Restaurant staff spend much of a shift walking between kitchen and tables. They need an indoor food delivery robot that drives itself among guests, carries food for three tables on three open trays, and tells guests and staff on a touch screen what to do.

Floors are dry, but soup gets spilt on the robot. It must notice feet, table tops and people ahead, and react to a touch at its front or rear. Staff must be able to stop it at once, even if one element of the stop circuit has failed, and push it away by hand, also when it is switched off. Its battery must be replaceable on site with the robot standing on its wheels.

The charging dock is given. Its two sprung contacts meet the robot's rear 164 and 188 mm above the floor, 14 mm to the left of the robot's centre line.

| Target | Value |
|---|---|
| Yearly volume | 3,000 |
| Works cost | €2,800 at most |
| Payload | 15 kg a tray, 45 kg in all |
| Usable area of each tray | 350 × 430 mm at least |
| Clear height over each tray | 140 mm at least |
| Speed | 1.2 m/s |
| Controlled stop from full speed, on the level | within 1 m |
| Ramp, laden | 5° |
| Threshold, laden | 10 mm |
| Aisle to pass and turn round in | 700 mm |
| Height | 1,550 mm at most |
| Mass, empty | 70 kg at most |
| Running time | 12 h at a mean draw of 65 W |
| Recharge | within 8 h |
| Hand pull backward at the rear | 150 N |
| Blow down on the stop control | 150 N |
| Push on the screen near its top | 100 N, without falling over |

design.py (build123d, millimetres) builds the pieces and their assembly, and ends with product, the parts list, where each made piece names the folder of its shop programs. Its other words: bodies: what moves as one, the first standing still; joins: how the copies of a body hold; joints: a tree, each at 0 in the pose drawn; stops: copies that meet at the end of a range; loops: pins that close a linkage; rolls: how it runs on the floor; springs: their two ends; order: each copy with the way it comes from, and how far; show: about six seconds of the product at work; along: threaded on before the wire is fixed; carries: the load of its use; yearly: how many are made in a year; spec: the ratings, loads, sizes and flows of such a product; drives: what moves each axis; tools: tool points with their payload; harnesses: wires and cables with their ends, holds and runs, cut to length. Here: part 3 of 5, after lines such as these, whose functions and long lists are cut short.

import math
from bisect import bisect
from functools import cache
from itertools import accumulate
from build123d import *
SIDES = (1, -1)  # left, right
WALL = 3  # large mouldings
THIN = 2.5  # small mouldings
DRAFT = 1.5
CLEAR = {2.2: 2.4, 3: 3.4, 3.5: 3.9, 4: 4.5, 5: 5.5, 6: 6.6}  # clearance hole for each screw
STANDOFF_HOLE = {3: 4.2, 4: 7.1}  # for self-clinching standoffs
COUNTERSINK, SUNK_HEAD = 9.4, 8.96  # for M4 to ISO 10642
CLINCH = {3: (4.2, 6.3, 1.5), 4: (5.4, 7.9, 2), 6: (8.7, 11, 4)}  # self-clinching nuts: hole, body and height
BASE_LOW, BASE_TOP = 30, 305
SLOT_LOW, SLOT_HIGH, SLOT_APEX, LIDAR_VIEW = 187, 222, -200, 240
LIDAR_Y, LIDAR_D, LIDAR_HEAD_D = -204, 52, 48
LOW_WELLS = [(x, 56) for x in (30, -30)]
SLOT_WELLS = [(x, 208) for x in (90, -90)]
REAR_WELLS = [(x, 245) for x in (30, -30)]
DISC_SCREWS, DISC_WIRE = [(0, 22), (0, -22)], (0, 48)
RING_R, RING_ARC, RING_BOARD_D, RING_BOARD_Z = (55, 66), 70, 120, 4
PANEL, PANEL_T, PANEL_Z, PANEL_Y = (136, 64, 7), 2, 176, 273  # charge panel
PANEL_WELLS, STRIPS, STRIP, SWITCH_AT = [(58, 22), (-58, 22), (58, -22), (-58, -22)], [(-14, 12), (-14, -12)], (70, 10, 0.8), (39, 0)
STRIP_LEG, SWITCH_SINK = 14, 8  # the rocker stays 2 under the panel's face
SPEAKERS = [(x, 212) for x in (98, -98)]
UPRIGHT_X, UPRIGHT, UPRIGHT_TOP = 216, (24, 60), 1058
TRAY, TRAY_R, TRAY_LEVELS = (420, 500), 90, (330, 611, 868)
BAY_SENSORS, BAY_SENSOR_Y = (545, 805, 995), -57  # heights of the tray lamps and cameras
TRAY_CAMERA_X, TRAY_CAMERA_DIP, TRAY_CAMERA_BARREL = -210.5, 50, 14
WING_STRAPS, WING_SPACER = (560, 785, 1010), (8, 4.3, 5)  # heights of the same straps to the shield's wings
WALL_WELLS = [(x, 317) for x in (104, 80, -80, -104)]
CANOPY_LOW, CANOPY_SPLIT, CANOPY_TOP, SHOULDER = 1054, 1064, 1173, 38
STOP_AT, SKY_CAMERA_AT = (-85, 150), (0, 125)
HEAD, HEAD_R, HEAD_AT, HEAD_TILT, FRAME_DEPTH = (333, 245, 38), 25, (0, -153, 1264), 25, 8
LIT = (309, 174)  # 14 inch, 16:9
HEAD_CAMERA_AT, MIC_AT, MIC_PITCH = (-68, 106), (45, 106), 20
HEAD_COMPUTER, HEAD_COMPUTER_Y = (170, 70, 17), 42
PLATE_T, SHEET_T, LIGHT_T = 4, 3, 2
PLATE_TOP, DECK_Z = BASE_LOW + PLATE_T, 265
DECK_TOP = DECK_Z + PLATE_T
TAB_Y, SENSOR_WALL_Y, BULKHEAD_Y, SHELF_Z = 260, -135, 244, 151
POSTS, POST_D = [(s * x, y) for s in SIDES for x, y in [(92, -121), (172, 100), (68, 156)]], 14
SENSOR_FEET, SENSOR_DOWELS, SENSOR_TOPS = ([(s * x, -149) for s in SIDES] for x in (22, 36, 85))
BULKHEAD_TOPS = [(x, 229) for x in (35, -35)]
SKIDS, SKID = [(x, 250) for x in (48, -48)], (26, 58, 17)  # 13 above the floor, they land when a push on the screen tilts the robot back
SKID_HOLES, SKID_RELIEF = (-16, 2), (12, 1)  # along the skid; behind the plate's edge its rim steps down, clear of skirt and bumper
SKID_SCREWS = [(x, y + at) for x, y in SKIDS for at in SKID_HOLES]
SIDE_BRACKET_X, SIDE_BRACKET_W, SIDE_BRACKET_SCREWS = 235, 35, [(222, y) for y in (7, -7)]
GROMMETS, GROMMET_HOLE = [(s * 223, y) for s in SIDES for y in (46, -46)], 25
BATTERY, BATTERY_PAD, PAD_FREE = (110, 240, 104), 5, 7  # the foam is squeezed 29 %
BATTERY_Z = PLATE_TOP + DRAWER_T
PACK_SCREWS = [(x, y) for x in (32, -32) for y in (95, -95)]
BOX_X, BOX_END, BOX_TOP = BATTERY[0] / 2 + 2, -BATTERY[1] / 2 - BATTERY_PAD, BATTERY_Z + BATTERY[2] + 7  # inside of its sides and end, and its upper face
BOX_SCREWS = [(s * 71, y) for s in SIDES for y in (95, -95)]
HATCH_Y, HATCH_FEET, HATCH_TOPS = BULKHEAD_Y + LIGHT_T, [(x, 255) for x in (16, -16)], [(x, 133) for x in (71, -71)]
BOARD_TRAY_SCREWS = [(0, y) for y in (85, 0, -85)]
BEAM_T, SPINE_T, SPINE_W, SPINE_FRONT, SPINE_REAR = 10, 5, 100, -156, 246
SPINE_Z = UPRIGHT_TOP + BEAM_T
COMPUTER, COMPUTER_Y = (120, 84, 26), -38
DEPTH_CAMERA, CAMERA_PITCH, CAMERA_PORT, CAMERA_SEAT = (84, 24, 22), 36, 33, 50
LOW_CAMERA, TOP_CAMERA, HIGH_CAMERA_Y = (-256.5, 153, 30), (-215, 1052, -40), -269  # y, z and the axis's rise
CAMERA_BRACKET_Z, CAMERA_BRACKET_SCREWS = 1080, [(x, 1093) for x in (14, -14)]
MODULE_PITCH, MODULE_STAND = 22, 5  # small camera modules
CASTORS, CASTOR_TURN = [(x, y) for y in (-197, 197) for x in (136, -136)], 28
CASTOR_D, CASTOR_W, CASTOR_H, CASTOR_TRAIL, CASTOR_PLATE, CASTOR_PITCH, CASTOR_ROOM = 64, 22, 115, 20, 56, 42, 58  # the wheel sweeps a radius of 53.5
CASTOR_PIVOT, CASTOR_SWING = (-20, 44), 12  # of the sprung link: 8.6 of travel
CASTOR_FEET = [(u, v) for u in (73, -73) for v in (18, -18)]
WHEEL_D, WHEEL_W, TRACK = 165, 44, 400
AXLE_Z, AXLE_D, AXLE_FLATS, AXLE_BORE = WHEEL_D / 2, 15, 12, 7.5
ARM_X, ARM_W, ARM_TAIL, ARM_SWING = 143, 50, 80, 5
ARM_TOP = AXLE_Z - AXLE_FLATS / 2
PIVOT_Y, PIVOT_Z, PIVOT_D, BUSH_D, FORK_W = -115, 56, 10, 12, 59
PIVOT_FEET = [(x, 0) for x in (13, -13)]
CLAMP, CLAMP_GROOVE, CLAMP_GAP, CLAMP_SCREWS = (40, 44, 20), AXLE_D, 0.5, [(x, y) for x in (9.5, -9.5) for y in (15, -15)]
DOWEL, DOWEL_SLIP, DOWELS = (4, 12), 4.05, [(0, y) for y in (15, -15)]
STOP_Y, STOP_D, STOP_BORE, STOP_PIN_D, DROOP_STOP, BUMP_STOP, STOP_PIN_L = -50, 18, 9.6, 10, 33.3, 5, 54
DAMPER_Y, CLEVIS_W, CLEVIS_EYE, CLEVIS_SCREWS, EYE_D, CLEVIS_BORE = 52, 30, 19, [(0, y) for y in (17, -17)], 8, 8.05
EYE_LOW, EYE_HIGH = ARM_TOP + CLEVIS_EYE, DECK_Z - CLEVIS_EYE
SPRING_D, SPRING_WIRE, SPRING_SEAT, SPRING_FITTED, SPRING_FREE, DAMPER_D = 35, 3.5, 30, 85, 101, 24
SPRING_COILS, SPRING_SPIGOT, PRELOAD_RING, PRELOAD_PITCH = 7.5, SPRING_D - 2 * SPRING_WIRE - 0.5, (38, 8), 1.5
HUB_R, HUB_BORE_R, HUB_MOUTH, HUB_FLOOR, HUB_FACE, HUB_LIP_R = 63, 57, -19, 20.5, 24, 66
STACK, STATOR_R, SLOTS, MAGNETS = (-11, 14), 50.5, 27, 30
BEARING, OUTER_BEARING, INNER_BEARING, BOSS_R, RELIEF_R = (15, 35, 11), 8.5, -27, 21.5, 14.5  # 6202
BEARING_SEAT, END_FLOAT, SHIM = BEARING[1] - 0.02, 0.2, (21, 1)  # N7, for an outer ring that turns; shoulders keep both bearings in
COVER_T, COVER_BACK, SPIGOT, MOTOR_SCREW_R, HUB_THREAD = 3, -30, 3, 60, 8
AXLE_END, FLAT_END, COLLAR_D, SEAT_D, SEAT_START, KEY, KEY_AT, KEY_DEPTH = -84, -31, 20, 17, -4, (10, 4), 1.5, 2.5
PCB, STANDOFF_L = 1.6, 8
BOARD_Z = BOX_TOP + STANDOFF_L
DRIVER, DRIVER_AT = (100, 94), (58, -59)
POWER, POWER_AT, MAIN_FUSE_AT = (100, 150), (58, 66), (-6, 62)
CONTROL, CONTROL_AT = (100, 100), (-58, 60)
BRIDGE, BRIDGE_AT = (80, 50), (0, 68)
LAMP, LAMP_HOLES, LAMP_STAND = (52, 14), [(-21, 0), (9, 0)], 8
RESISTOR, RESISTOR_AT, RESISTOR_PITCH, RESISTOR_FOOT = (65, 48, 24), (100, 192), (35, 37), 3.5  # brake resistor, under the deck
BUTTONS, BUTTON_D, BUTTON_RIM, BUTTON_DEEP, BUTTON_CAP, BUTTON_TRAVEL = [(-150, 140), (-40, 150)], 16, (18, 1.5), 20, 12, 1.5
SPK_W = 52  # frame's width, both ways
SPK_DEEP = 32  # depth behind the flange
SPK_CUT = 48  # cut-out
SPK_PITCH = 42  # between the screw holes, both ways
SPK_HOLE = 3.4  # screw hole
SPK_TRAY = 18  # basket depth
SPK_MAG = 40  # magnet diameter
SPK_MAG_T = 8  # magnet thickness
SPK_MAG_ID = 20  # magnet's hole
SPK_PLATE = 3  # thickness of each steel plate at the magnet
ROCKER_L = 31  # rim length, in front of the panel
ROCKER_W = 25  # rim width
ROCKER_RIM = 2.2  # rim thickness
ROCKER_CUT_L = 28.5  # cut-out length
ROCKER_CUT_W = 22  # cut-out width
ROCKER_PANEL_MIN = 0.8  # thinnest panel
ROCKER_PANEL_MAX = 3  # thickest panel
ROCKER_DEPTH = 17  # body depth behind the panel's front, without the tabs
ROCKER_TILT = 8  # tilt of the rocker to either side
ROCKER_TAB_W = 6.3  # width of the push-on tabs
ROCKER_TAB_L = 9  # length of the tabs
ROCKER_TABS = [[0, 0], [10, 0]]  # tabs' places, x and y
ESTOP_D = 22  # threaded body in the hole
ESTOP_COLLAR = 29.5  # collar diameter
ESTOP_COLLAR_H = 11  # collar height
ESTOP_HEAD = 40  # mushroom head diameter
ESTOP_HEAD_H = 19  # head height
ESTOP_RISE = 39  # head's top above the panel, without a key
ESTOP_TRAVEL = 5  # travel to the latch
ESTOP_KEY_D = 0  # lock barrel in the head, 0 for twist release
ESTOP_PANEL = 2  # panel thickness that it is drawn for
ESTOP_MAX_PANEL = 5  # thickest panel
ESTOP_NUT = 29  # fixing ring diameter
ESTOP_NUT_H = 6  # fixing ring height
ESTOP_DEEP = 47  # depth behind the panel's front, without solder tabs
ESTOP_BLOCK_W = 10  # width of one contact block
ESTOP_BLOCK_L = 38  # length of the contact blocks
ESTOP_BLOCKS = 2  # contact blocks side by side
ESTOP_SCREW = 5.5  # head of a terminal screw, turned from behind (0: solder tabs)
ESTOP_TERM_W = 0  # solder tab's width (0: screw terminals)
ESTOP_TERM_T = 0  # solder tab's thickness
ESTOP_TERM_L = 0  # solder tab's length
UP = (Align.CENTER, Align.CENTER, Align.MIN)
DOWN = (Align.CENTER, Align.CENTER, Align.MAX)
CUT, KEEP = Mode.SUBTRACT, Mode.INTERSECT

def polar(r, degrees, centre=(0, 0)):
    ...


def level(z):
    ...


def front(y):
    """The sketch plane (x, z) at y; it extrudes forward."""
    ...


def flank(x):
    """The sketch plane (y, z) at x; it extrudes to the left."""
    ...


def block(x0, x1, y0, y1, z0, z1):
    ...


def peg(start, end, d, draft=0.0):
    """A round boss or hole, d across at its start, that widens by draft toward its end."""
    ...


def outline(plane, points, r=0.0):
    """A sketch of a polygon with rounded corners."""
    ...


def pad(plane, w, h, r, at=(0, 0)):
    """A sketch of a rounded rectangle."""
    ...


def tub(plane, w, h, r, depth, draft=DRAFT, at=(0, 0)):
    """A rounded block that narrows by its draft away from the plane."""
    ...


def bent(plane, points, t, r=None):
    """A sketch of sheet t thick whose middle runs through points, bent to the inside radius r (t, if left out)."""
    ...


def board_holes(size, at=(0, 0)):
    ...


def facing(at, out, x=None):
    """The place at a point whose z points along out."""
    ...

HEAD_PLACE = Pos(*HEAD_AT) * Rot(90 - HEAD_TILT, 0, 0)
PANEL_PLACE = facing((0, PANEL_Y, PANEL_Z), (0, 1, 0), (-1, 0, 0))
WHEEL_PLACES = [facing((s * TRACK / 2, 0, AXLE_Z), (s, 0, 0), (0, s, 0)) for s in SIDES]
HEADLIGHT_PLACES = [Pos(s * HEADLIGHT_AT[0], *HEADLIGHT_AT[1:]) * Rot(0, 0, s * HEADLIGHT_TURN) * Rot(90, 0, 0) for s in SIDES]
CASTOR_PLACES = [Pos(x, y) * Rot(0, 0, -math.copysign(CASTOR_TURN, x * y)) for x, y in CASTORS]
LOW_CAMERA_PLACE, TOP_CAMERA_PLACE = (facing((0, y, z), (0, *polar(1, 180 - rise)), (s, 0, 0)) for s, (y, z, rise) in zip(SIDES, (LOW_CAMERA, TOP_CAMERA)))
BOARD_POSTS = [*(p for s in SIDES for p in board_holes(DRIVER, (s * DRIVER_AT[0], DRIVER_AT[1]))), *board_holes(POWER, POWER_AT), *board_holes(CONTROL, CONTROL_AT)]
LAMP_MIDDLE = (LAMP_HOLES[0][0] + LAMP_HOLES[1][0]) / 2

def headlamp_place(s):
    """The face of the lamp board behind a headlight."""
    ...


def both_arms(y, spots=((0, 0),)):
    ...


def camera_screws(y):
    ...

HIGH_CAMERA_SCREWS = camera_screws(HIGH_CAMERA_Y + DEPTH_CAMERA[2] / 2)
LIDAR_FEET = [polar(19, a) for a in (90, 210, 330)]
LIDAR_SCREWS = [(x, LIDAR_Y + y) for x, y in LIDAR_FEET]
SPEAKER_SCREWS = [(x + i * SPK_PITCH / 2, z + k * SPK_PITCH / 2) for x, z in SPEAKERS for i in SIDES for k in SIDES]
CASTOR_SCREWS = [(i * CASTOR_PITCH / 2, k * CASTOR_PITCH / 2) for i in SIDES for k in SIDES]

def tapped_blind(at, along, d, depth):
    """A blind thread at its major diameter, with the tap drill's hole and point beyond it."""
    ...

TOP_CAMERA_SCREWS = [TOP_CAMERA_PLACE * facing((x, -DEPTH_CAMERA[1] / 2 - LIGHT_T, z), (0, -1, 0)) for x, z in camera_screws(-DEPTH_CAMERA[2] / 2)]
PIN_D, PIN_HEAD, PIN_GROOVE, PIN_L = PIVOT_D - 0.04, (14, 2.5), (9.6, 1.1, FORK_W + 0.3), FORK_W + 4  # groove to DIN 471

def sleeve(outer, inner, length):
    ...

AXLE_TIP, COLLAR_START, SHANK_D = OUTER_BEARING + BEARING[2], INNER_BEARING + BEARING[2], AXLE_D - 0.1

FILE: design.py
def hub_profile(stock=0.0):
    """The hub's half section; with stock, as it is cast."""
    lean = 1 if stock else 0
    seat, web = BEARING_SEAT / 2 - stock, HUB_FACE - 2
    return [(0, HUB_FACE), (HUB_LIP_R, HUB_FACE), (HUB_LIP_R, web), (HUB_R + 0.6, web), (HUB_R, HUB_MOUTH - stock), (HUB_BORE_R - stock, HUB_MOUTH - stock),
            *([] if stock else [(HUB_BORE_R, STACK[1]), (HUB_BORE_R - 1, STACK[1])]), (HUB_BORE_R - 1.1, HUB_FLOOR - 1.5), (HUB_BORE_R - 2.6, HUB_FLOOR), (BOSS_R + 2, HUB_FLOOR), (BOSS_R + 0.5, HUB_FLOOR - 1.5),
            (BOSS_R, OUTER_BEARING), (seat, OUTER_BEARING), (seat - 0.4 * lean, AXLE_TIP - stock), (RELIEF_R, AXLE_TIP - stock), (RELIEF_R, HUB_FLOOR), (0, HUB_FLOOR)]


MOTOR_SCREWS = [polar(MOTOR_SCREW_R, a) for a in range(30, 360, 60)]


@cache
def make_hub():
    with BuildPart() as hub:
        revolve(outline(Plane.XZ, hub_profile()), Axis.Z)
        chamfer([e for e in hub.edges().filter_by(GeomType.CIRCLE) if (round(e.radius, 1), round(e.arc_center.Z, 1)) in ((HUB_BORE_R, HUB_MOUTH), (BEARING[1] / 2, OUTER_BEARING))], 0.4)
        add([tapped_blind((x, y, HUB_MOUTH), (0, 0, 1), 3, HUB_THREAD) for x, y in MOTOR_SCREWS], mode=CUT)
    return hub.part


def cover_profile(stock=0.0):
    """The motor cover's half section; with stock, as it is cast."""
    lean = 1 if stock else 0
    back, seat, rim, floor = HUB_MOUTH - COVER_T, BEARING_SEAT / 2 - stock, HUB_BORE_R - 0.02 + stock, INNER_BEARING - END_FLOAT
    return [(AXLE_D / 2 + 0.75, COVER_BACK), (BOSS_R - 1, COVER_BACK), (BOSS_R + 0.5, back - 1), (BOSS_R + 2, back), (HUB_R - 0.2, back), (HUB_R - 0.2, HUB_MOUTH + stock), (rim, HUB_MOUTH + stock),
            (rim, HUB_MOUTH + SPIGOT), (HUB_BORE_R - 3, HUB_MOUTH + SPIGOT), (HUB_BORE_R - 4, HUB_MOUTH), (BOSS_R + 0.3, HUB_MOUTH), (BOSS_R, COLLAR_START), (seat, COLLAR_START),
            (seat - 0.4 * lean, floor + stock), (RELIEF_R, floor + stock), (RELIEF_R, floor - 0.6), (AXLE_D / 2 + 0.75, floor - 0.6)]


@cache
def make_motor_cover():
    with BuildPart() as cover:
        revolve(outline(Plane.XZ, cover_profile()), Axis.Z)
        lips = cover.edges().filter_by(GeomType.CIRCLE).group_by(Axis.Z)[-1].sort_by(SortBy.RADIUS)
        chamfer([lips[0], lips[-1]], 0.4)
        with Locations(*MOTOR_SCREWS):
            Hole(CLEAR[3] / 2)
    return cover.part


TYRE_CELLS, TYRE_CELL_R = 24, 71


@cache
def make_tyre():
    r, half = WHEEL_D / 2, WHEEL_W / 2
    with BuildPart() as tyre:
        with BuildSketch(Plane.XZ) as section:
            with BuildLine():
                Polyline((r - 2, half), (HUB_R + 0.6, half), (HUB_R, HUB_MOUTH), (HUB_R, -half), (r - 2, -half))
                ThreePointArc((r - 2, -half), (r, 0), (r - 2, half))
            make_face()
            fillet(section.vertices().group_by(Axis.X)[-1], 4)
        revolve(axis=Axis.Z)
        for s in SIDES:
            turns = [Rot(0, 0, (k + (s + 1) / 4) * 360 / TYRE_CELLS) for k in range(TYRE_CELLS)]
            add([turn * peg((TYRE_CELL_R, 0, s * 2), (TYRE_CELL_R, 0, s * half), 7, 1) for turn in turns], mode=CUT)  # cushion cells
            add([turn * Rot(0, 0, 180 / TYRE_CELLS) * block(r - 3.5, r + 1, -1.5, 1.5, s * 4, s * half) for turn in turns], mode=CUT)  # tread
    return tyre.part


# ---------------------------------------------------------------- boards, bare

def bare_board(size, holes=None, screw=3.2):
    with BuildPart() as board:
        extrude(pad(Plane.XY, *size, 2), amount=PCB)
        with Locations(*(holes or board_holes(size))):
            Hole(screw / 2)
    return board.part

@cache
def make_motor_driver():
    return bare_board(DRIVER)


@cache
def make_power_board():
    with BuildPart() as board:
        add(bare_board(POWER))
        with Locations(MAIN_FUSE_AT):
            Hole(2.4 / 2)  # for the fuse holder's peg
    return board.part


@cache
def make_controller():
    return bare_board(CONTROL)


@cache
def make_bridge_board():
    return bare_board(BRIDGE)


@cache
def make_lamp_board():
    return bare_board(LAMP, LAMP_HOLES, CLEAR[2.2])


@cache
def make_ring_board():
    with BuildPart() as board:
        Cylinder(RING_BOARD_D / 2, PCB, align=UP)
        with Locations(*DISC_SCREWS):
            Hole(CLEAR[3] / 2)
        with Locations(DISC_WIRE):
            Hole(6)
    return board.part


# ---------------------------------------------------------------- bought units

TOOTH, YOKE = 3.6, (26, 33)


@cache
def make_stator():
    with BuildPart() as stator:
        with BuildSketch(level(STACK[0])):
            Circle(STATOR_R)
            Circle(STATOR_R - 2, mode=CUT)
            with PolarLocations(STATOR_R, SLOTS, 180 / SLOTS):
                Rectangle(6, 2, mode=CUT)
            with PolarLocations(40.5, SLOTS):
                Rectangle(17, TOOTH)
            Circle(YOKE[1])
            Circle(YOKE[0], mode=CUT)
        extrude(amount=STACK[1] - STACK[0])
        with BuildSketch(level(2)):  # carrier
            Circle(YOKE[0])
            with PolarLocations(19.5, 6):
                Circle(4.5, mode=CUT)
        extrude(amount=3)
        add(peg((0, 0, SEAT_START), (0, 0, OUTER_BEARING - SHIM[1]), 26))
        Hole(SEAT_D / 2)
        add(block(-KEY[1] / 2, KEY[1] / 2, 0, SEAT_D / 2 + 1.8, SEAT_START, OUTER_BEARING), mode=CUT)
    return stator.part


LEAD_X = COLLAR_D / 2 + 0.3


@cache
def make_windings():
    length, middle = STACK[1] - STACK[0], sum(STACK) / 2
    with BuildPart() as coil:
        with BuildSketch(flank(YOKE[1] + 0.5)):
            with Locations((0, middle)):
                RectangleRounded(7.4, length + 8, 3.4)
                Rectangle(TOOTH, length, mode=CUT)
        extrude(amount=14)
    with BuildPart() as windings:
        with PolarLocations(0, SLOTS):
            add(coil.part)
        with Locations((0, 0, STACK[0] - 3)):  # links from coil to coil, and their sleeved lead to the axle
            add(sleeve(2 * YOKE[1] + 3, 2 * YOKE[1] - 4, 2.5))
        extrude(bent(Plane.XZ, [(YOKE[1] - 1, STACK[0] - 2), (23, STACK[0] - 2), (18, SEAT_START - 2.3), (LEAD_X, SEAT_START - 2.3)], 3, 1), amount=3, both=True)
    return windings.part


@cache
def make_hall_board():
    z = STACK[0] - 4 - PCB
    with BuildPart() as board:
        revolve(outline(Plane.YZ, [(35, z), (50, z), (50, z + PCB), (35, z + PCB)]), Axis.Z, 110)
        with Locations(Rot(0, 0, 145)):  # tongue with the encoder's reader
            add(block(BOSS_R + 4.3, 36, -5, 5, z, z + PCB))
        with PolarLocations(49, 3, 130, 40):
            add(block(-0.75, 0.75, -2, 2, z + PCB, STACK[0]))  # Hall sensors
    return board.part


@cache
def make_magnet_ring():
    with BuildPart() as ring:
        with BuildSketch(level(STACK[0])):
            Circle(HUB_BORE_R - 0.02)
            Circle(STATOR_R + 0.6, mode=CUT)
            with PolarLocations(STATOR_R, MAGNETS):
                Rectangle(7, 0.8, mode=CUT)
        extrude(amount=STACK[1] - STACK[0])
    return ring.part


@cache
def make_encoder_ring():
    return sleeve(2 * BOSS_R + 7, 2 * BOSS_R + 0.7, 3.5)


@cache
def make_key():
    with BuildPart() as key:
        with BuildSketch():
            SlotOverall(*KEY)
        extrude(amount=KEY[1])
    return key.part


@cache
def make_shim():
    return sleeve(SHIM[0], BEARING[0] + 0.1, SHIM[1])


@cache
def make_dowel():
    with BuildPart() as dowel:
        Cylinder(DOWEL[0] / 2, DOWEL[1], align=UP)
        chamfer(dowel.edges().filter_by(GeomType.CIRCLE), 0.4)
    return dowel.part


@cache
def make_bearing_ring(inner):
    bore, outside, width = BEARING
    with BuildPart() as ring:
        add(sleeve(21.4, bore, width) if inner else sleeve(outside, 21.6, width))
        chamfer(ring.edges().filter_by(GeomType.CIRCLE).group_by(SortBy.RADIUS)[0 if inner else -1], 0.6)
    return ring.part


@cache
def make_bush():
    with BuildPart() as bush:
        Cylinder(9, 1, align=UP)
        Cylinder(BUSH_D / 2, 6, align=DOWN)
        Hole(PIVOT_D / 2 + 0.02)
    return bush.part


@cache
def make_circlip():
    with BuildPart() as clip:
        with BuildSketch():
            Circle(6.5)
            with Locations((0, 6.3)):
                RectangleRounded(7.5, 4, 1.5)
            Circle(PIN_GROOVE[0] / 2, mode=CUT)
            with Locations((0, 7)):
                Rectangle(1, 6, mode=CUT)
                with GridLocations(4.2, 0, 2, 1):
                    Circle(0.7, mode=CUT)
        extrude(amount=1)
    return clip.part


EYE_PLAY = 1  # between the legs of a bent clevis
DAMPER_L, EYE_W, ROD_D = EYE_HIGH - EYE_LOW, CLEVIS_W - 2 * SHEET_T - EYE_PLAY, 8
TOP_EYE = (18, 12, 12)  # outside, bore and width: 21.6 over its corners, so that the preload ring's 22.4 thread passes; its bushes go in afterwards


@cache
def make_damper_rod():
    with BuildPart() as rod:
        Cylinder(9, EYE_W, rotation=(0, 90, 0))
        Cylinder(ROD_D / 2, 95, align=UP)
        with Locations((0, 0, SPRING_SEAT)):
            Cylinder(SPRING_D / 2 + 1, 3, align=DOWN)
            Cylinder(SPRING_SPIGOT / 2, 3, align=UP)
        Cylinder(EYE_D / 2 + 0.03, EYE_W, rotation=(0, 90, 0), mode=CUT)
    return rod.part


@cache
def make_damper_body():
    with BuildPart() as body:
        add([peg((0, 0, 60), (0, 0, DAMPER_L - 14), DAMPER_D), peg((0, 0, 130), (0, 0, DAMPER_L), 11)])
        with Locations((0, 0, DAMPER_L)):
            Cylinder(TOP_EYE[0] / 2, TOP_EYE[2], rotation=(0, 90, 0))
            Cylinder(TOP_EYE[1] / 2, TOP_EYE[2], rotation=(0, 90, 0), mode=CUT)
        add(peg((0, 0, 60), (0, 0, 122), ROD_D + 0.1), mode=CUT)
    return body.part


@cache
def make_eye_bush():
    with BuildPart() as bush:
        Cylinder(8, (EYE_W - TOP_EYE[2]) / 2, align=UP)
        Cylinder(TOP_EYE[1] / 2, TOP_EYE[2] / 2 - 0.2, align=DOWN)
        chamfer(bush.edges().group_by(Axis.Z)[0], 0.5)
        Hole(EYE_D / 2 + 0.03)
    return bush.part


# The castor's fork and link have their origin on the floor, under the king pin.
CASTOR_T, CASTOR_CHEEK, CASTOR_SEATS = 6, CASTOR_W / 2 + 3.5, (CASTOR_D + 5, CASTOR_H - 16.5)
CASTOR_STUD = (18, 40, 5)  # distance from the pivot, angle and diameter of the studs that end the link's travel


@cache
def make_castor_plate():
    with BuildPart() as plate:
        extrude(pad(Plane.XY, CASTOR_PLATE, CASTOR_PLATE, 6), amount=-CASTOR_T)
        with Locations(*CASTOR_SCREWS):
            Hole(6 / 2)
        revolve(outline(Plane.XZ, [(0, -5), (17, -5), (19, -10), (4, -10), (4, -16.7), (6, -16.7), (4, -18.5), (0, -18.5)]), Axis.Z)  # upper race and king pin
    return plate.part


@cache
def make_castor_fork():
    leg, web, (y, z) = CASTOR_CHEEK + 2.2, CASTOR_SEATS[1] + 1, CASTOR_PIVOT
    stud = polar(*CASTOR_STUD[:2], CASTOR_PIVOT)
    with BuildPart() as horn:
        extrude(bent(Plane.XZ, [(-leg, 20), (-leg, web), (leg, web), (leg, 20)], 2), amount=40, both=True)
        extrude(outline(Plane.YZ, [(-19, CASTOR_H), (y - 9, z - 8), (y + 12, z - 8), (CASTOR_TRAIL + 13, web - 12), (CASTOR_TRAIL + 13, CASTOR_H)], 5), amount=30, both=True, mode=KEEP)
        revolve(outline(Plane.XZ, [(0, CASTOR_H - 10.05), (19, CASTOR_H - 10.05), (20, web + 1), (0, web + 1)]), Axis.Z)  # lower race
        add(peg((0, 0, web - 2), (0, 0, CASTOR_H), 8.2), mode=CUT)
        add([peg((-leg, y, z), (leg, y, z), 6), *(peg((s * (CASTOR_CHEEK - 1), *stud), (s * leg, *stud), CASTOR_STUD[2]) for s in SIDES)])
    return horn.part


@cache
def make_castor_link():
    leg, web, (y, z), axle = CASTOR_CHEEK, CASTOR_SEATS[0] - 1, CASTOR_PIVOT, (CASTOR_TRAIL, CASTOR_D / 2)
    reach, angle, d = CASTOR_STUD
    with BuildPart() as link:
        extrude(bent(Plane.XZ, [(-leg, 15), (-leg, web), (leg, web), (leg, 15)], 2), amount=40, both=True)
        with BuildSketch(Plane.YZ):
            add(outline(Plane.XY, [(y - 10, z - 6), (axle[0] + 9, axle[1] - 12), (axle[0] + 14, web + 8), (y + 10, web + 8)], 5))
            SlotArc(CenterArc(CASTOR_PIVOT, reach, angle - CASTOR_SWING, CASTOR_SWING, mode=Mode.PRIVATE), d + 0.04, mode=CUT)
            with Locations(CASTOR_PIVOT):
                Circle(3.04, mode=CUT)
        extrude(amount=30, both=True, mode=KEEP)
        add(peg((-leg, *axle), (leg, *axle), 6))
        for s in SIDES:
            extrude(Plane((s * (leg + 1), *axle), (0, 1, 0), (s, 0, 0)) * hexagon(10), amount=4)
    return link.part


@cache
def make_castor_spring():
    return sleeve(20, 8.5, CASTOR_SEATS[1] - CASTOR_SEATS[0])


@cache
def make_castor_wheel():
    r, half = CASTOR_D / 2, CASTOR_W / 2
    side = [(3.1, half + 2.3), (8, half + 2.3), (8, 5), (r - 10, 5), (r - 9, half), (r, half)]
    with BuildPart() as wheel:
        revolve(outline(Plane.XZ, [(x, s * z) for s in SIDES for x, z in side[::s]]), Axis.Z)
        fillet(wheel.edges().filter_by(GeomType.CIRCLE).group_by(SortBy.RADIUS)[-1], 5)
    return wheel.part


BATTERY_SOCKET_Z, BATTERY_DATA_X = 55, -22


@cache
def make_battery():
    with BuildPart() as pack:
        extrude(pad(Plane.XY, *BATTERY[:2], 6), amount=BATTERY[2])
        fillet(pack.edges().group_by(Axis.Z)[-1], 3)
        extrude(pad(front(BATTERY[1] / 2), 16.2, 8.8, 1, (0, BATTERY_SOCKET_Z)), amount=8.5, mode=CUT)  # XT60 socket
        add([peg((s * 3.6, BATTERY[1] / 2 - 9, BATTERY_SOCKET_Z), (s * 3.6, BATTERY[1] / 2 - 0.5, BATTERY_SOCKET_Z), 5.4) for s in SIDES])
        extrude(pad(front(BATTERY[1] / 2), 10, 6, 0.5, (BATTERY_DATA_X, BATTERY_SOCKET_Z)), amount=-0.8)  # data socket
        with Locations(*PACK_SCREWS):
            Cylinder(4 / 2, 8, align=UP, mode=CUT)
    return pack.part


@cache
def make_brake_resistor():
    length, width, high = RESISTOR
    with BuildPart() as resistor:
        Box(length, width, RESISTOR_FOOT, align=UP)
        Box(length, 27, high, align=UP)
        with Locations((0, 0, high)):
            with GridLocations(0, 5, 1, 5):
                Box(length, 2, 2, align=DOWN, mode=CUT)  # fins
        with GridLocations(*RESISTOR_PITCH, 2, 2):
            Hole(CLEAR[4] / 2)
    return resistor.part


@cache
def skid_body(d):
    w, l, h = SKID
    with BuildPart() as body:
        add(tub(Plane.XY, w - 2 * d, l - 2 * d, 6 - d, d - h))
        fillet(body.edges().group_by(Axis.Z)[0], 3.5 - d)
        add([peg((0, y, d - WALL), (0, y, -h), 8.5 + 2 * d * THIN / WALL, DRAFT) for y in SKID_HOLES], mode=CUT)
    return body.part


def skid_relief():
    return block(-100, 100, SKID_RELIEF[0], 100, -SKID_RELIEF[1], 0)


@cache
def make_skid():
    with BuildPart() as skid:
        add(skid_body(0))
        add([skid_body(WALL), skid_relief()], mode=CUT)
        with Locations(*[(0, y) for y in SKID_HOLES]):
            Hole(CLEAR[4] / 2)
    return skid.part


@cache
def make_wing_spacer():
    return sleeve(*WING_SPACER)


@cache
def make_push_button():
    with BuildPart() as body:
        Cylinder(BUTTON_RIM[0] / 2, BUTTON_RIM[1], align=UP)
        chamfer(body.edges().group_by(Axis.Z)[-1], 0.8)
        Cylinder(BUTTON_D / 2, BUTTON_DEEP, align=DOWN)
        Cylinder(BUTTON_CAP / 2 + 0.05, 2 * (4 + BUTTON_TRAVEL), mode=CUT)
        with Locations((0, 0, -BUTTON_DEEP)):
            with GridLocations(7, 0, 2, 1):
                Box(0.5, 2.8, 6, align=DOWN)  # solder tabs
    return body.part


@cache
def make_push_button_cap():
    with BuildPart() as cap:
        with Locations((0, 0, BUTTON_RIM[1])):
            Cylinder(BUTTON_CAP / 2, BUTTON_RIM[1] + 4, align=DOWN)
    return cap.part


@cache
def make_push_button_nut():
    with BuildPart() as nut:
        extrude(hexagon(19), amount=-3)
        Hole(BUTTON_D / 2)
    return nut.part


@cache
def make_lidar():
    with BuildPart() as lidar:
        Cylinder(LIDAR_D / 2, SLOT_LOW - SHELF_Z - 3, align=UP)
        Cylinder(LIDAR_HEAD_D / 2, SLOT_HIGH - SHELF_Z - 4, align=UP)
        fillet(lidar.edges().group_by(Axis.Z)[-1], 3)
        with Locations(*LIDAR_FEET):
            Cylinder(3 / 2, 6, align=UP, mode=CUT)
        add(block(-6, 6, 20, LIDAR_D / 2 + 1, 8, 16))  # socket
    return lidar.part


@cache
def make_depth_camera():
    w, h, deep = DEPTH_CAMERA
    with BuildPart() as camera:
        extrude(pad(Plane.XY, w, h, 8), amount=-deep)
        with Locations((-25, 0), (-6, 0), (8, 0), (25, 0)):  # two imagers, projector and colour lens
            Cylinder(4, 1, align=DOWN, mode=CUT)
        for x, _ in camera_screws(0):
            add([peg((x, 0, -deep), (x, 0, 5.5 - deep), 3), peg((x, -h / 2, -deep / 2), (x, 5.5 - h / 2, -deep / 2), 3)], mode=CUT)
        extrude(pad(level(-deep), 8.6, 2.8, 1.3, (CAMERA_PORT, 0)), amount=6.5, mode=CUT)  # USB-C socket
    return camera.part


@cache
def make_camera_module():
    with BuildPart() as module:
        extrude(pad(Plane.XY, MODULE_PITCH + 6, 12, 2), amount=-2)
        Cylinder(4, MODULE_STAND + THIN, align=UP)
        add(block(-2.5, 2.5, -4.5, 4.5, -8.5, -2))  # socket, entered along the board
        with GridLocations(MODULE_PITCH, 0, 2, 1):
            Hole(CLEAR[2.2] / 2)
    return module.part


@cache
def make_tray_camera():
    with BuildPart() as camera:
        extrude(pad(Plane.XY, MODULE_PITCH + 6, 12, 2), amount=-2)
        Cylinder(4, TRAY_CAMERA_BARREL, align=UP)
        add(block(-4.5, 4.5, -2.5, 2.5, -8.5, -2))  # socket, entered across the board
        with GridLocations(MODULE_PITCH, 0, 2, 1):
            Hole(CLEAR[2.2] / 2)
    return camera.part


# sockets of the navigation computer: x, edge (1 rear, -1 front), width, height
COMPUTER_PORTS = {"low camera": (33, -1, 13, 6), "lidar": (0, -1, 7, 5), "high camera": (-33, -1, 13, 6),
                  "supply": (10, 1, 13, 6), "speakers": (30, 1, 11, 5), "dock camera": (45, 1, 7, 5), "tray cameras": (-15, 1, 17, 5), "network": (-42, 1, 12, 11)}
# sockets of the head computer, likewise (1 top, -1 bottom)
HEAD_PORTS = {"supply": (72, -1, 9, 9), "sky camera": (57, -1, 7, 5), "display": (0, -1, 17, 2), "top camera": (-56, -1, 9, 3), "network": (-70, -1, 12, 11),
              "head camera": (30, 1, 7, 5), "microphones": (-40, 1, 7, 5)}


@cache
def make_computer():
    w, l, h = COMPUTER
    with BuildPart() as case:
        extrude(pad(Plane.XY, w, l, 4), amount=-h)
        with Locations((0, 0, -h)):
            with GridLocations(8, 0, 13, 1):
                Box(5, l, 4, align=UP, mode=CUT)  # fins
        with Locations(*board_holes(COMPUTER)):
            Cylinder(4 / 2, 8, align=DOWN, mode=CUT)
        for x, edge, wide, high in COMPUTER_PORTS.values():
            with Locations((x, edge * l / 2, -h / 2)):
                Box(wide, 16, high, mode=CUT)
            with Locations((x, edge * (l / 2 - 5), -h / 2)):
                Box(wide - 3, 8, 0.6)  # contacts
    return case.part


@cache
def make_head_computer():
    w, l, h = HEAD_COMPUTER
    with BuildPart() as board:
        add(bare_board((w, l)))
        with Locations((0, 4, PCB)):  # heat sink
            Box(62, 36, 3, align=UP)
            with GridLocations(6, 0, 11, 1):
                Box(2, 36, h - 4, align=UP)
        for x, edge, wide, high in HEAD_PORTS.values():
            add(block(x - wide / 2 - 0.6, x + wide / 2 + 0.6, edge * l / 2, edge * (l / 2 - 10), PCB, h / 2 + high / 2 + 0.6))
            with Locations((x, edge * l / 2, h / 2)):
                Box(wide, 14, high, mode=CUT)
            with Locations((x, edge * (l / 2 - 5), h / 2)):
                Box(wide - 3, 8, 0.6)  # contacts
    return board.part


DISPLAY_SOCKET = (0, -62, -WALL - 7)


@cache
def make_display():
    with BuildPart() as display:
        extrude(pad(Plane.XY, *LIT, 1), amount=-WALL)
        extrude(pad(level(-WALL), LIT[0] + 12, LIT[1] + 14, 2), amount=-5)
        add(block(-11, 11, DISPLAY_SOCKET[1] - 8, DISPLAY_SOCKET[1], -WALL - 9, -WALL - 5))
    return display.part


@cache
def make_microphones():
    with BuildPart() as array:
        extrude(pad(Plane.XY, 6 * MIC_PITCH - 6, 10, 1), amount=-2.5)
        add(block(-2.5, 2.5, -4.5, 4.5, -7.5, -2.5))  # socket
        with GridLocations(MIC_PITCH, 0, 6, 1):
            Cylinder(0.75, 1.5, align=DOWN, mode=CUT)
    return array.part


def make_spk_frame():
    a, b = SPK_CUT / 2 - 1.5, min(SPK_MAG / 2 + 3, SPK_CUT / 2 - 2)
    with BuildPart() as frame:
        with BuildSketch(Plane.XZ):  # 0.8 mm sheet, pressed to a bowl
            with BuildLine():
                Polyline((0, -SPK_TRAY), (b, -SPK_TRAY), (a + 0.9, 0), (a + 0.9, 0.8), (a, 0.8), (b - 0.9, -SPK_TRAY + 0.8), (0, -SPK_TRAY + 0.8), close=True)
            make_face()
        revolve(axis=Axis.Z)
        with PolarLocations((a + b) / 2, 4):
            with Locations((0, 0, -SPK_TRAY * 0.48)):
                Box(12, SPK_CUT * 0.42, SPK_TRAY * 0.5, mode=Mode.SUBTRACT)  # windows behind the cone
        with BuildSketch():
            with BuildSketch(mode=Mode.PRIVATE) as rounds:
                Circle(SPK_W / 2)
                with GridLocations(SPK_PITCH, SPK_PITCH, 2, 2):
                    Circle(SPK_HOLE)
            make_hull(rounds.sketch.edges())
            Circle(a, mode=Mode.SUBTRACT)
            with GridLocations(SPK_PITCH, SPK_PITCH, 2, 2):
                Circle(SPK_HOLE / 2, mode=Mode.SUBTRACT)
        extrude(amount=0.8)
        with Locations((0, 0, -SPK_TRAY), (0, 0, -SPK_TRAY - SPK_PLATE - SPK_MAG_T)):
            Cylinder(SPK_MAG / 2 - 1, SPK_PLATE, align=(Align.CENTER, Align.CENTER, Align.MAX))
        with Locations((0, 0, -SPK_TRAY)):
            Cylinder(SPK_MAG_ID / 2 - 2, SPK_DEEP - SPK_TRAY, align=(Align.CENTER, Align.CENTER, Align.MAX))  # the pole
    return frame.part


def make_spk_magnet():
    with BuildPart() as magnet:
        with Locations((0, 0, -SPK_TRAY - SPK_PLATE)):
            Cylinder(SPK_MAG / 2, SPK_MAG_T, align=(Align.CENTER, Align.CENTER, Align.MAX))
            Cylinder(SPK_MAG_ID / 2, SPK_MAG_T, align=(Align.CENTER, Align.CENTER, Align.MAX), mode=Mode.SUBTRACT)
        chamfer(magnet.edges().filter_by(GeomType.CIRCLE), 0.5)
    return magnet.part


def make_spk_cone():
    a, c, low, roll = SPK_CUT / 2 - 1.5, SPK_MAG_ID / 2 - 1.4, -SPK_TRAY + 2.5, 0.08 * SPK_W
    with BuildPart() as cone:
        with BuildSketch(Plane.XZ):  # edge, half-round roll, cone and dust cap: one curve drawn twice, 0.4 mm apart
            with BuildLine():
                for z in (0.8, 1.2):
                    Line((a + 1.5, z), (a - 0.5, z))
                    ThreePointArc((a - 0.5, z), (a - 0.5 - roll / 2, z + 0.35 * roll), (a - 0.5 - roll, z))
                    Line((a - 0.5 - roll, z), (c, low + z))
                    ThreePointArc((c, low + z), (c / 2, low + z + 0.26 * c), (0, low + z + 0.35 * c))
                Line((a + 1.5, 0.8), (a + 1.5, 1.2))
                Line((0, low + 0.35 * c + 0.8), (0, low + 0.35 * c + 1.2))
            make_face()
        revolve(axis=Axis.Z)
        with BuildSketch(Plane.XY.offset(0.8)):  # the card ring that holds the edge down
            Circle(SPK_W / 2 - 0.5)
            Circle(a + 0.5, mode=Mode.SUBTRACT)
            with GridLocations(SPK_PITCH, SPK_PITCH, 2, 2):
                Circle(SPK_HOLE, mode=Mode.SUBTRACT)
        extrude(amount=1.2)
    return cone.part


def make_spk_terminals():
    inner = SPK_MAG / 2 - 0.9
    long = min(SPK_CUT / 2 - 0.8, SPK_MAG / 2 + 8) - inner  # so that the tags pass the cut-out
    with BuildPart() as terminals:
        with Locations((0, -inner, -SPK_TRAY)):
            Box(10, 2.8, 1, align=(Align.CENTER, Align.MAX, Align.MAX))  # fibre board under the bowl's floor
        with Locations((-3, -inner, -SPK_TRAY - 1), (3, -inner, -SPK_TRAY - 1)):
            Box(2.4, long, 0.5, align=(Align.CENTER, Align.MAX, Align.MAX))
    return terminals.part


def make_rocker_housing():
    with BuildPart() as housing:
        with Locations((0, 0, ROCKER_RIM / 2)):
            Box(ROCKER_L, ROCKER_W, ROCKER_RIM)
        fillet(housing.edges().filter_by(Axis.Z), 1)
        chamfer(housing.faces().sort_by(Axis.Z)[-1].edges(), 0.5)
        with Locations((0, 0, -ROCKER_DEPTH / 2)):
            Box(ROCKER_CUT_L - 0.3, ROCKER_CUT_W - 0.3, ROCKER_DEPTH)
        with BuildSketch(Plane.XZ):  # snap wedges at both ends; their slopes take every panel thickness
            end = ROCKER_CUT_L / 2 - 0.2
            Polygon((end, -ROCKER_PANEL_MIN), (end + 0.75, -ROCKER_PANEL_MAX - 0.4), (end, -ROCKER_DEPTH * 0.65), align=None)
            mirror(about=Plane.YZ)
        extrude(amount=ROCKER_CUT_W * 0.22, both=True)
        with Locations((0, 0, -2.5 - ROCKER_L / 10)):  # well for the rocker
            Box(ROCKER_CUT_L - 2.3, ROCKER_CUT_W - 1.7, ROCKER_L, align=(Align.CENTER, Align.CENTER, Align.MIN), mode=Mode.SUBTRACT)
        with Locations(Location((0, 0, ROCKER_RIM / 2), (90, 0, 0))):
            Cylinder(0.65, ROCKER_CUT_W - 0.8, mode=Mode.SUBTRACT)  # the rocker's pivots snap in here
        with Locations(*[(x, y, -ROCKER_DEPTH - ROCKER_TAB_L / 2) for x, y in ROCKER_TABS]):
            Box(0.8, ROCKER_TAB_W, ROCKER_TAB_L)
        with Locations(*[Location((x, y, -ROCKER_DEPTH - ROCKER_TAB_L * 0.6), (0, 90, 0)) for x, y in ROCKER_TABS]):
            Cylinder(ROCKER_TAB_W / 7, 2, mode=Mode.SUBTRACT)
    return housing.part


def make_rocker_rocker():
    r, slope = ROCKER_CUT_L / 2 - 1.3, math.tan(math.radians(ROCKER_TILT))
    top = ROCKER_RIM / 2 + 0.3  # height of the V's bottom above the pivot
    with BuildPart() as level:
        with BuildSketch(Plane.XZ):
            Circle(r)
            Polygon((0, top), (r, top + r * slope), (r, -2), (-r, -2), (-r, top + r * slope), align=None, mode=Mode.INTERSECT)
        extrude(amount=ROCKER_CUT_W / 2 - 1, both=True)
        with Locations(Location((0, 0, 0), (90, 0, 0))):
            Cylinder(0.6, ROCKER_CUT_W - 0.9)
        with BuildSketch(Plane(Location((0.55 * r, 0, top + 0.55 * r * slope), (0, -ROCKER_TILT, 0)))):
            Rectangle(r * 0.4, 0.6)  # I: on
        extrude(amount=-0.2, mode=Mode.SUBTRACT)
        with BuildSketch(Plane(Location((-0.55 * r, 0, top + 0.55 * r * slope), (0, ROCKER_TILT, 0)))):
            Circle(r * 0.2)  # O: off
            Circle(r * 0.2 - 0.5, mode=Mode.SUBTRACT)
        extrude(amount=-0.2, mode=Mode.SUBTRACT)
    with BuildPart() as rocker:
        with Locations(Location((0, 0, ROCKER_RIM / 2), (0, -ROCKER_TILT, 0))):
            add(level.part)
    return rocker.part


def make_estop_body():
    with BuildPart() as body:
        Cylinder(ESTOP_COLLAR / 2, ESTOP_COLLAR_H, align=(Align.CENTER, Align.CENTER, Align.MIN))
        fillet(body.edges().group_by(Axis.Z)[-1], 1.2)
        Cylinder(ESTOP_D / 2, ESTOP_MAX_PANEL + ESTOP_NUT_H + 2, rotation=(180, 0, 0), align=(Align.CENTER, Align.CENTER, Align.MIN))
        with Locations((0, 0, ESTOP_COLLAR_H)):
            Cylinder(0.41 * ESTOP_D + 0.15, 2 * ESTOP_TRAVEL + 2, mode=Mode.SUBTRACT)  # the head's stem slides here
    return body.part


def make_estop_head():
    with BuildPart() as head:
        with Locations((0, 0, ESTOP_RISE - ESTOP_HEAD_H / 2)):
            Cylinder(ESTOP_HEAD / 2, ESTOP_HEAD_H)
        fillet(head.edges().group_by(Axis.Z)[-1], 0.5 * ESTOP_HEAD_H)
        fillet(head.edges().group_by(Axis.Z)[0], 1.5)
        with Locations((0, 0, ESTOP_COLLAR_H - 0.8)):
            Cylinder(0.41 * ESTOP_D, ESTOP_RISE - ESTOP_COLLAR_H - 2, align=(Align.CENTER, Align.CENTER, Align.MIN))
        if ESTOP_KEY_D:
            with Locations((0, 0, ESTOP_RISE - 1)):
                Cylinder(ESTOP_KEY_D / 2, 5, align=(Align.CENTER, Align.CENTER, Align.MIN))
            with Locations((0, 0, ESTOP_RISE + 4)):
                Box(2, 0.55 * ESTOP_KEY_D, 6, mode=Mode.SUBTRACT)  # keyway
        else:
            with BuildSketch(Plane.XY.offset(ESTOP_RISE)):  # arrows that show the way to turn
                for a in (0, 120, 240):
                    SlotArc(CenterArc((0, 0), 0.19 * ESTOP_HEAD, a, 60), 0.035 * ESTOP_HEAD)
                    with Locations(Location((0.19 * ESTOP_HEAD * math.cos(math.radians(a)), 0.19 * ESTOP_HEAD * math.sin(math.radians(a)), 0), (0, 0, a + 30))):
                        RegularPolygon(0.07 * ESTOP_HEAD, 3)
            extrude(amount=-0.7, mode=Mode.SUBTRACT)
    return head.part


def make_estop_nut():
    with BuildPart() as nut:
        with Locations((0, 0, -ESTOP_PANEL - ESTOP_NUT_H / 2)):
            Cylinder(ESTOP_NUT / 2, ESTOP_NUT_H)
            with PolarLocations(ESTOP_NUT / 2, 12):
                Cylinder(0.05 * ESTOP_NUT, ESTOP_NUT_H, mode=Mode.SUBTRACT)
            Cylinder(ESTOP_D / 2, ESTOP_NUT_H, mode=Mode.SUBTRACT)
    return nut.part


def make_estop_contacts():
    top = -ESTOP_MAX_PANEL - ESTOP_NUT_H - 2
    with BuildPart() as contacts:
        with Locations((0, 0, top - 3)):
            Box(ESTOP_COLLAR, ESTOP_COLLAR, 6)  # coupling on the body's end
        fillet(contacts.edges().filter_by(Axis.Z), 2)
        with Locations((0, 0, (top - 6 - ESTOP_DEEP) / 2)):
            with GridLocations(ESTOP_BLOCK_W, 0, ESTOP_BLOCKS, 1):
                Box(ESTOP_BLOCK_W - 0.3, ESTOP_BLOCK_L, ESTOP_DEEP + top - 6)
        if ESTOP_SCREW:
            with GridLocations(ESTOP_BLOCK_W, ESTOP_BLOCK_L, ESTOP_BLOCKS, 2):
                with Locations((0, 0, 8 - ESTOP_DEEP)):
                    Box(4.5, 12, 4.5, mode=Mode.SUBTRACT)  # the wire goes in at the block's end
            with GridLocations(ESTOP_BLOCK_W, ESTOP_BLOCK_L - 10, ESTOP_BLOCKS, 2):
                with Locations((0, 0, -ESTOP_DEEP)):
                    Cylinder(ESTOP_SCREW / 2 + 0.5, 6, mode=Mode.SUBTRACT)
                with Locations((0, 0, 2.2 - ESTOP_DEEP)):
                    Cylinder(ESTOP_SCREW / 2, 2.4)  # terminal screw, sunk
                with Locations((0, 0, 1 - ESTOP_DEEP)):
                    Box(ESTOP_SCREW, 1, 1.6, mode=Mode.SUBTRACT)
        else:
            with Locations((0, 0, -ESTOP_DEEP - ESTOP_TERM_L / 2)):
                with GridLocations(ESTOP_BLOCK_W, ESTOP_BLOCK_L - 1.6 * ESTOP_TERM_W, ESTOP_BLOCKS, 2):
                    Box(ESTOP_TERM_W, ESTOP_TERM_T, ESTOP_TERM_L)
    return contacts.part


@cache
def make_grommet():
    r = GROMMET_HOLE / 2
    with BuildPart() as grommet:
        revolve(outline(Plane.XZ, [(r - 2, -2), (r + 2.5, -2), (r + 2.5, 0), (r, 0), (r, PLATE_T), (r + 2.5, PLATE_T), (r + 2.5, PLATE_T + 2), (r - 2, PLATE_T + 2)]), Axis.Z)
    return grommet.part


@cache
def make_lead_sleeve():
    with BuildPart() as bush:
        Cylinder(AXLE_BORE / 2 + 0.15, 8, align=UP)
        Cylinder(5.5, 2, align=DOWN)
        Hole(4.8 / 2)
    return bush.part


TIE_MOUNT_H = 4


@cache
def make_tie_mount():
    with BuildPart() as mount:
        Box(19, 19, 1.2, align=UP)
        Box(8, 8, TIE_MOUNT_H, align=UP)
        add(block(-2, 2, -4, 4, 1.2, 2.8), mode=CUT)
    return mount.part


# ---------------------------------------------------------------- fasteners

def headed(d, length, head, recess, point):
    """A screw from its head's half section (radius, height), with a recess and a chamfered or pointed tip."""
    with BuildPart() as screw:
        with BuildSketch(Plane.XZ):
            with BuildLine():
                Polyline(head[-1], (0, head[-1][1]), (0, -length), (point[0], -length), (d / 2, point[1] - length), (d / 2, 0), (head[0][0], 0), head[0])
                ThreePointArc(*head) if len(head) == 3 else Line(*head)
            make_face()
        revolve(axis=Axis.Z)
        extrude(level(head[-1][1]) * recess, amount=-0.55 * head[-1][1], mode=CUT)
    return screw.part


def hexagon(across):
    with BuildSketch() as sketch:
        RegularPolygon(across / 2, 6, major_radius=False)
    return sketch.sketch


@cache
def make_button_screw(d, length):
    dk, k, key = {3: (5.7, 1.65, 2), 4: (7.6, 2.2, 2.5), 5: (9.5, 2.75, 3), 6: (10.5, 3.3, 4)}[d]
    return headed(d, length, [(dk / 2, 0.15 * k), (0.39 * dk, 0.65 * k), (0.24 * dk, k)], hexagon(key), (0.4 * d, 0.1 * d))


@cache
def make_cap_screw(d, length):
    dk, key = {6: (10, 5)}[d]
    return headed(d, length, [(dk / 2, d - 0.5), (dk / 2 - 0.5, d)], hexagon(key), (0.4 * d, 0.1 * d))


@cache
def make_sunk_screw(d, length):
    with BuildPart() as screw:
        revolve(outline(Plane.XZ, [(0, 0), (SUNK_HEAD / 2, 0), (d / 2, (d - SUNK_HEAD) / 2), (d / 2, 0.1 * d - length), (0.4 * d, -length), (0, -length)]), Axis.Z)
        extrude(hexagon(2.5), amount=-1.5, mode=CUT)
    return screw.part


@cache
def make_tapping_screw(d, length):
    with BuildSketch() as cross:
        Rectangle(d, d / 4)
        Rectangle(d / 4, d)
    return headed(d, length, [(0.95 * d, 0.4 * d), (0.85 * d, 0.65 * d), (0.63 * d, 0.83 * d)], cross.sketch, (0.1 * d, 0.8 * d))


@cache
def make_shoulder_screw():
    with BuildPart() as screw:
        revolve(outline(Plane.XZ, [(0, -11), (3, -11), (3, 0), (EYE_D / 2, 0), (EYE_D / 2, CLEVIS_W), (6.5, CLEVIS_W), (6.5, CLEVIS_W + 5.5), (0, CLEVIS_W + 5.5)]), Axis.Z)
        extrude(level(CLEVIS_W + 5.5) * hexagon(4), amount=-3.3, mode=CUT)
    return screw.part


@cache
def make_lock_nut():
    with BuildPart() as nut:
        extrude(hexagon(10), amount=5.2)
        Cylinder(4.6, 7, align=UP)
        Hole(6 / 2)
    return nut.part


@cache
def make_clinch_nut(d):
    shank, body, height = CLINCH[d]
    with BuildPart() as nut:
        Cylinder(body / 2, height, align=UP)
        Cylinder(shank / 2, 0.9, align=DOWN)
        Hole(d / 2)
    return nut.part


@cache
def make_standoff(d, length):
    return sleeve(STANDOFF_HOLE[d], d, length)


# ---------------------------------------------------------------- where each copy stands; the left ones come first

FLIP = Rot(180, 0, 0)
HALF_TURNS = [Rot(0, 0, 0), Rot(0, 0, 180)]


def over(spots, z):
    """Places at height z that look up: a screw there is driven downward."""
    return [Pos(x, y, z) for x, y in spots]


def under(spots, z):
    return [Pos(x, y, z) * FLIP for x, y in spots]


def endwise(spots, y):
    """Places at (x, z) that look away from the middle along y."""
    return [facing((x, y, z), (0, math.copysign(1, y), 0), (-math.copysign(1, y), 0, 0)) for x, z in spots]


def sidewise(spots, x, way, sides=SIDES):
    """Places at (y, z) on each side that look outward (way 1) or inward (way -1), their x pointing down."""
    return [facing((s * x, y, z), (s * way, 0, 0), (0, 0, -1)) for s in sides for y, z in spots]


def within(frames, places):
    return [frame * place for frame in frames for place in places]


MIDDLE = [(0, 0)]
MODULE_HOLES = [(s * MODULE_PITCH / 2, 0) for s in SIDES]
PIVOT, EYES = [(PIVOT_Y, PIVOT_Z)], [(DAMPER_Y, EYE_LOW), (DAMPER_Y, EYE_HIGH)]
HEAD_PLATE_Z, BRIDGE_Z = WALL - HEAD[2], SPINE_Z + 12
STOP_PLACE, SWITCH_PLACE = Pos(*STOP_AT, CANOPY_TOP), PANEL_PLACE * Pos(*SWITCH_AT, -SWITCH_SINK) * Rot(0, 0, 90)
BRACKET_PLACES = within(HALF_TURNS, [Pos(UPRIGHT_X, 0, z) for z in TRAY_LEVELS])
LAMP_PLACES = [*sidewise([(BAY_SENSOR_Y, z + LAMP_MIDDLE) for z in BAY_SENSORS], UPRIGHT_X + LAMP_STAND + PCB, -1, [1]),
               *(place * headlamp_place(s) * Pos(0, 0, -PCB) for place, s in zip(HEADLIGHT_PLACES, SIDES))]

MODULE_PLACES = [Pos(*SKY_CAMERA_AT, CANOPY_TOP - WALL - MODULE_STAND), HEAD_PLACE * Pos(*HEAD_CAMERA_AT, -WALL - MODULE_STAND),
                 PANEL_PLACE * Pos(0, 0, -THIN - MODULE_STAND) * Rot(0, 0, 180)]

# Cable tie mounts: where each sticks, which way it looks, and the way of the bundle
RISER_X, RISER_TIES, BRANCH_TIES = UPRIGHT_X + UPRIGHT[0] / 2, range(325, 1036, 142), (325, 465, 600, 735, 880)
TIE_MOUNTS = {
    **{f"motor{s}": ((s * (BOX_X + LIGHT_T), -58, 100), (s, 0, 0), (0, -0.8, 0.6)) for s in SIDES},
    **{f"ring{s}": ((s * (SIDE_BRACKET_X - PLATE_T), 0, 188), (-s, 0, 0), (0, 0, 1)) for s in SIDES},
    **{f"riser{s}_{k}": ((s * RISER_X, UPRIGHT[1] / 2, z), (0, 1, 0), (0, 0, 1)) for s in SIDES for k, z in enumerate(RISER_TIES)},
    **{f"branch{s}_{k}": ((s * RISER_X, -UPRIGHT[1] / 2, z), (0, -1, 0), (0, 0, 1)) for s in SIDES for k, z in enumerate(BRANCH_TIES)},
    **{f"beam{s}": ((s * 130, 20, SPINE_Z), (0, 0, 1), (1, 0, 0)) for s in SIDES},
    **{f"spine{k}": ((x, -50, SPINE_Z + SPINE_T), (0, 0, 1), (0, 1, 0)) for k, x in enumerate((38, 16, -38))},
    **{f"deck{s}_{k}": ((s * 130, y, DECK_Z), (0, 0, -1), (1, 0, 0)) for s in SIDES for k, y in enumerate((12, -12, -36))},
    "tray": ((-5, 134, BOX_TOP + LIGHT_T), (0, 0, 1), (0, 1, 0)),
    "deck rear": ((0, 165, DECK_Z), (0, 0, -1), (0, 1, 0)),
    "deck dock": ((24, 190, DECK_Z), (0, 0, -1), (0, 1, 0)),
    "deck switch": ((-28, 165, DECK_Z), (0, 0, -1), (0, 1, 0)),
    "deck resistor": ((125, 120, DECK_Z), (0, 0, -1), (0, 1, 0)),
    "spine rear": ((40, 165, SPINE_Z + SPINE_T), (0, 0, 1), (0, 1, 0)),
    **{f"pan{s}": ((s * 140, -100, CANOPY_LOW + WALL), (0, 0, 1), (0, 1, 0)) for s in SIDES},
}

AT = {
    "Battery drawer": over(MIDDLE, PLATE_TOP),
    "Hatch nut": within(endwise(LOW_WELLS, BULKHEAD_Y), [FLIP]),
    "Hatch screw": endwise(HATCH_TOPS, HATCH_Y),
    "Drawer screw": over(HATCH_FEET, BATTERY_Z + LIGHT_T),
    "Battery": over(MIDDLE, BATTERY_Z),
    "Pack screw": under(PACK_SCREWS, PLATE_TOP + (COUNTERSINK - SUNK_HEAD) / 2),
    "Battery pad": [facing((0, BOX_END, BOX_TOP - 28), (0, 1, 0), (1, 0, 0))],
    "Skid": over(SKIDS, BASE_LOW),
    "Skid screw": under(SKID_SCREWS, BASE_LOW - WALL),
    "Box nut": under(BOARD_TRAY_SCREWS, BOX_TOP - LIGHT_T),
    "Box screw": over(BOX_SCREWS, PLATE_TOP + LIGHT_T),
    "Post": over(POSTS, PLATE_TOP),
    "Post screw": under(POSTS, BASE_LOW) + over(POSTS, DECK_TOP),
    "Castor bracket": CASTOR_PLACES,
    "Castor plate": within(CASTOR_PLACES, over(MIDDLE, CASTOR_H)),
    "Castor fork": over(CASTORS, 0),
    "Castor spring": over([(x, y + CASTOR_TRAIL) for x, y in CASTORS], CASTOR_SEATS[0]),
    "Castor wheel": [Pos(x, y + CASTOR_TRAIL, CASTOR_D / 2) * Rot(0, 90, 0) for x, y in CASTORS],
    "Castor screw": within(CASTOR_PLACES, over(CASTOR_SCREWS, CASTOR_H + SHEET_T)),
    "Castor bracket screw": within(CASTOR_PLACES, under(CASTOR_FEET, BASE_LOW)),
    "Castor bracket nut": within(CASTOR_PLACES, over(CASTOR_FEET, PLATE_TOP + SHEET_T)),
    "Pivot bracket": over(both_arms(PIVOT_Y), PLATE_TOP),
    "Pivot bracket screw": under(both_arms(PIVOT_Y, PIVOT_FEET), BASE_LOW),
    "Pivot bracket nut": over(both_arms(PIVOT_Y, PIVOT_FEET), PLATE_TOP + SHEET_T),
    "Pivot pin": sidewise(PIVOT, ARM_X + FORK_W / 2, -1),
    "Circlip": sidewise(PIVOT, ARM_X + FORK_W / 2 - PIN_GROOVE[2] - 0.05, -1),
    "Swing arm": over(both_arms(0), 0),
    "Pivot bush": [place for s in SIDES for way in SIDES for place in sidewise(PIVOT, ARM_X + way * ARM_W / 2, way, [s])],
    "Axle clamp": over(both_arms(0), ARM_TOP + CLAMP_GAP),
    "Clamp dowel": over(both_arms(0, DOWELS), ARM_TOP - SHEET_T - 0.5),
    "Clamp screw": under(both_arms(0, CLAMP_SCREWS), ARM_TOP - SHEET_T),
    "Stop pin": over(both_arms(STOP_Y), PLATE_TOP),
    "Stop pin screw": under(both_arms(STOP_Y), BASE_LOW),
    "Droop stop": over(both_arms(STOP_Y), PLATE_TOP),
    "Bump stop": over(both_arms(STOP_Y), PLATE_TOP + STOP_PIN_L - BUMP_STOP),
    "Clevis": over(both_arms(DAMPER_Y), ARM_TOP) + under(both_arms(DAMPER_Y), DECK_Z),
    "Clevis screw": over(both_arms(DAMPER_Y, CLEVIS_SCREWS), ARM_TOP + SHEET_T) + under(both_arms(DAMPER_Y, CLEVIS_SCREWS), DECK_Z - SHEET_T),
    "Clevis nut": under(both_arms(DAMPER_Y, CLEVIS_SCREWS), ARM_TOP - SHEET_T) + over(both_arms(DAMPER_Y, CLEVIS_SCREWS), DECK_TOP),
    "Damper rod": over(both_arms(DAMPER_Y), EYE_LOW),
    "Damper body": over(both_arms(DAMPER_Y), EYE_LOW),
    "Eye bush": [place for s in SIDES for way in SIDES for place in sidewise(EYES[1:], ARM_X + way * TOP_EYE[2] / 2, way, [s])],
    "Suspension spring": over(both_arms(DAMPER_Y), EYE_LOW + SPRING_SEAT),
    "Preload ring": over(both_arms(DAMPER_Y), EYE_LOW + SPRING_SEAT + SPRING_FITTED),
    "Shoulder screw": [place for eye in EYES for place in sidewise([eye], ARM_X - CLEVIS_W / 2, 1)],
    "Lock nut": [place for eye in EYES for place in sidewise([eye], ARM_X - CLEVIS_W / 2, -1)],
    "Lead sleeve": within(WHEEL_PLACES, over(MIDDLE, AXLE_END)),
    "Stator key": within(WHEEL_PLACES, [facing((0, SEAT_D / 2 - KEY_DEPTH, KEY_AT), (0, 1, 0), (0, 0, 1))]),
    "Bearing shim": within(WHEEL_PLACES, over(MIDDLE, OUTER_BEARING - SHIM[1])),
    "Wheel bearing": within(WHEEL_PLACES, [Pos(0, 0, z) for z in (OUTER_BEARING, INNER_BEARING)]),
    "Encoder ring": within(WHEEL_PLACES, over(MIDDLE, HUB_MOUTH)),
    "Motor cover screw": within(WHEEL_PLACES, under(MOTOR_SCREWS, HUB_MOUTH - COVER_T)),
    "Board tray": over(MIDDLE, BOX_TOP),
    "Board tray screw": over(BOARD_TRAY_SCREWS, BOX_TOP + LIGHT_T),
    "Board standoff": over(BOARD_POSTS, BOX_TOP),
    "Board screw": over(BOARD_POSTS, BOARD_Z + PCB),
    "Motor driver": [Pos(s * DRIVER_AT[0], DRIVER_AT[1], BOARD_Z) * turn for s, turn in zip(SIDES, HALF_TURNS)],
    "Power board": over([POWER_AT], BOARD_Z),
    "Controller board": over([CONTROL_AT], BOARD_Z),
    "Sensor bracket screw": over(SENSOR_FEET, PLATE_TOP + SHEET_T),
    "Sensor top screw": over(SENSOR_TOPS, DECK_TOP),
    "Sensor dowel": over(SENSOR_DOWELS, BASE_LOW),
    "Sensor bracket nut": within(endwise(SLOT_WELLS, SENSOR_WALL_Y + SHEET_T), [FLIP]) + under(SENSOR_TOPS, DECK_Z - SHEET_T),
    "Lidar": over([(0, LIDAR_Y)], SHELF_Z),
    "Lidar screw": under(LIDAR_SCREWS, SHELF_Z - SHEET_T),
    "Depth camera": [LOW_CAMERA_PLACE, facing((0, HIGH_CAMERA_Y, DECK_Z - DEPTH_CAMERA[1] / 2), (0, -1, 0), (-1, 0, 0)), TOP_CAMERA_PLACE],
    "Shelf screw": within([LOW_CAMERA_PLACE], under(camera_screws(0), -DEPTH_CAMERA[2] - SHEET_T)),
    "Camera screw": over(HIGH_CAMERA_SCREWS, DECK_TOP),
    "Top camera screw": TOP_CAMERA_SCREWS,
    "Camera bracket screw": endwise(CAMERA_BRACKET_SCREWS, SPINE_FRONT - LIGHT_T),
    "Bulkhead nut": under(BULKHEAD_TOPS, DECK_Z - LIGHT_T) + within(endwise(REAR_WELLS + WALL_WELLS + HATCH_TOPS, BULKHEAD_Y - LIGHT_T), [FLIP]),
    "Small bulkhead nut": within(endwise(SPEAKER_SCREWS + [(x, PANEL_Z + z) for x, z in PANEL_WELLS], BULKHEAD_Y - LIGHT_T), [FLIP]),
    "Bulkhead top screw": over(BULKHEAD_TOPS, DECK_TOP),
    "Speaker": endwise(SPEAKERS, BULKHEAD_Y),
    "Speaker screw": endwise(SPEAKER_SCREWS, BULKHEAD_Y + 0.8),
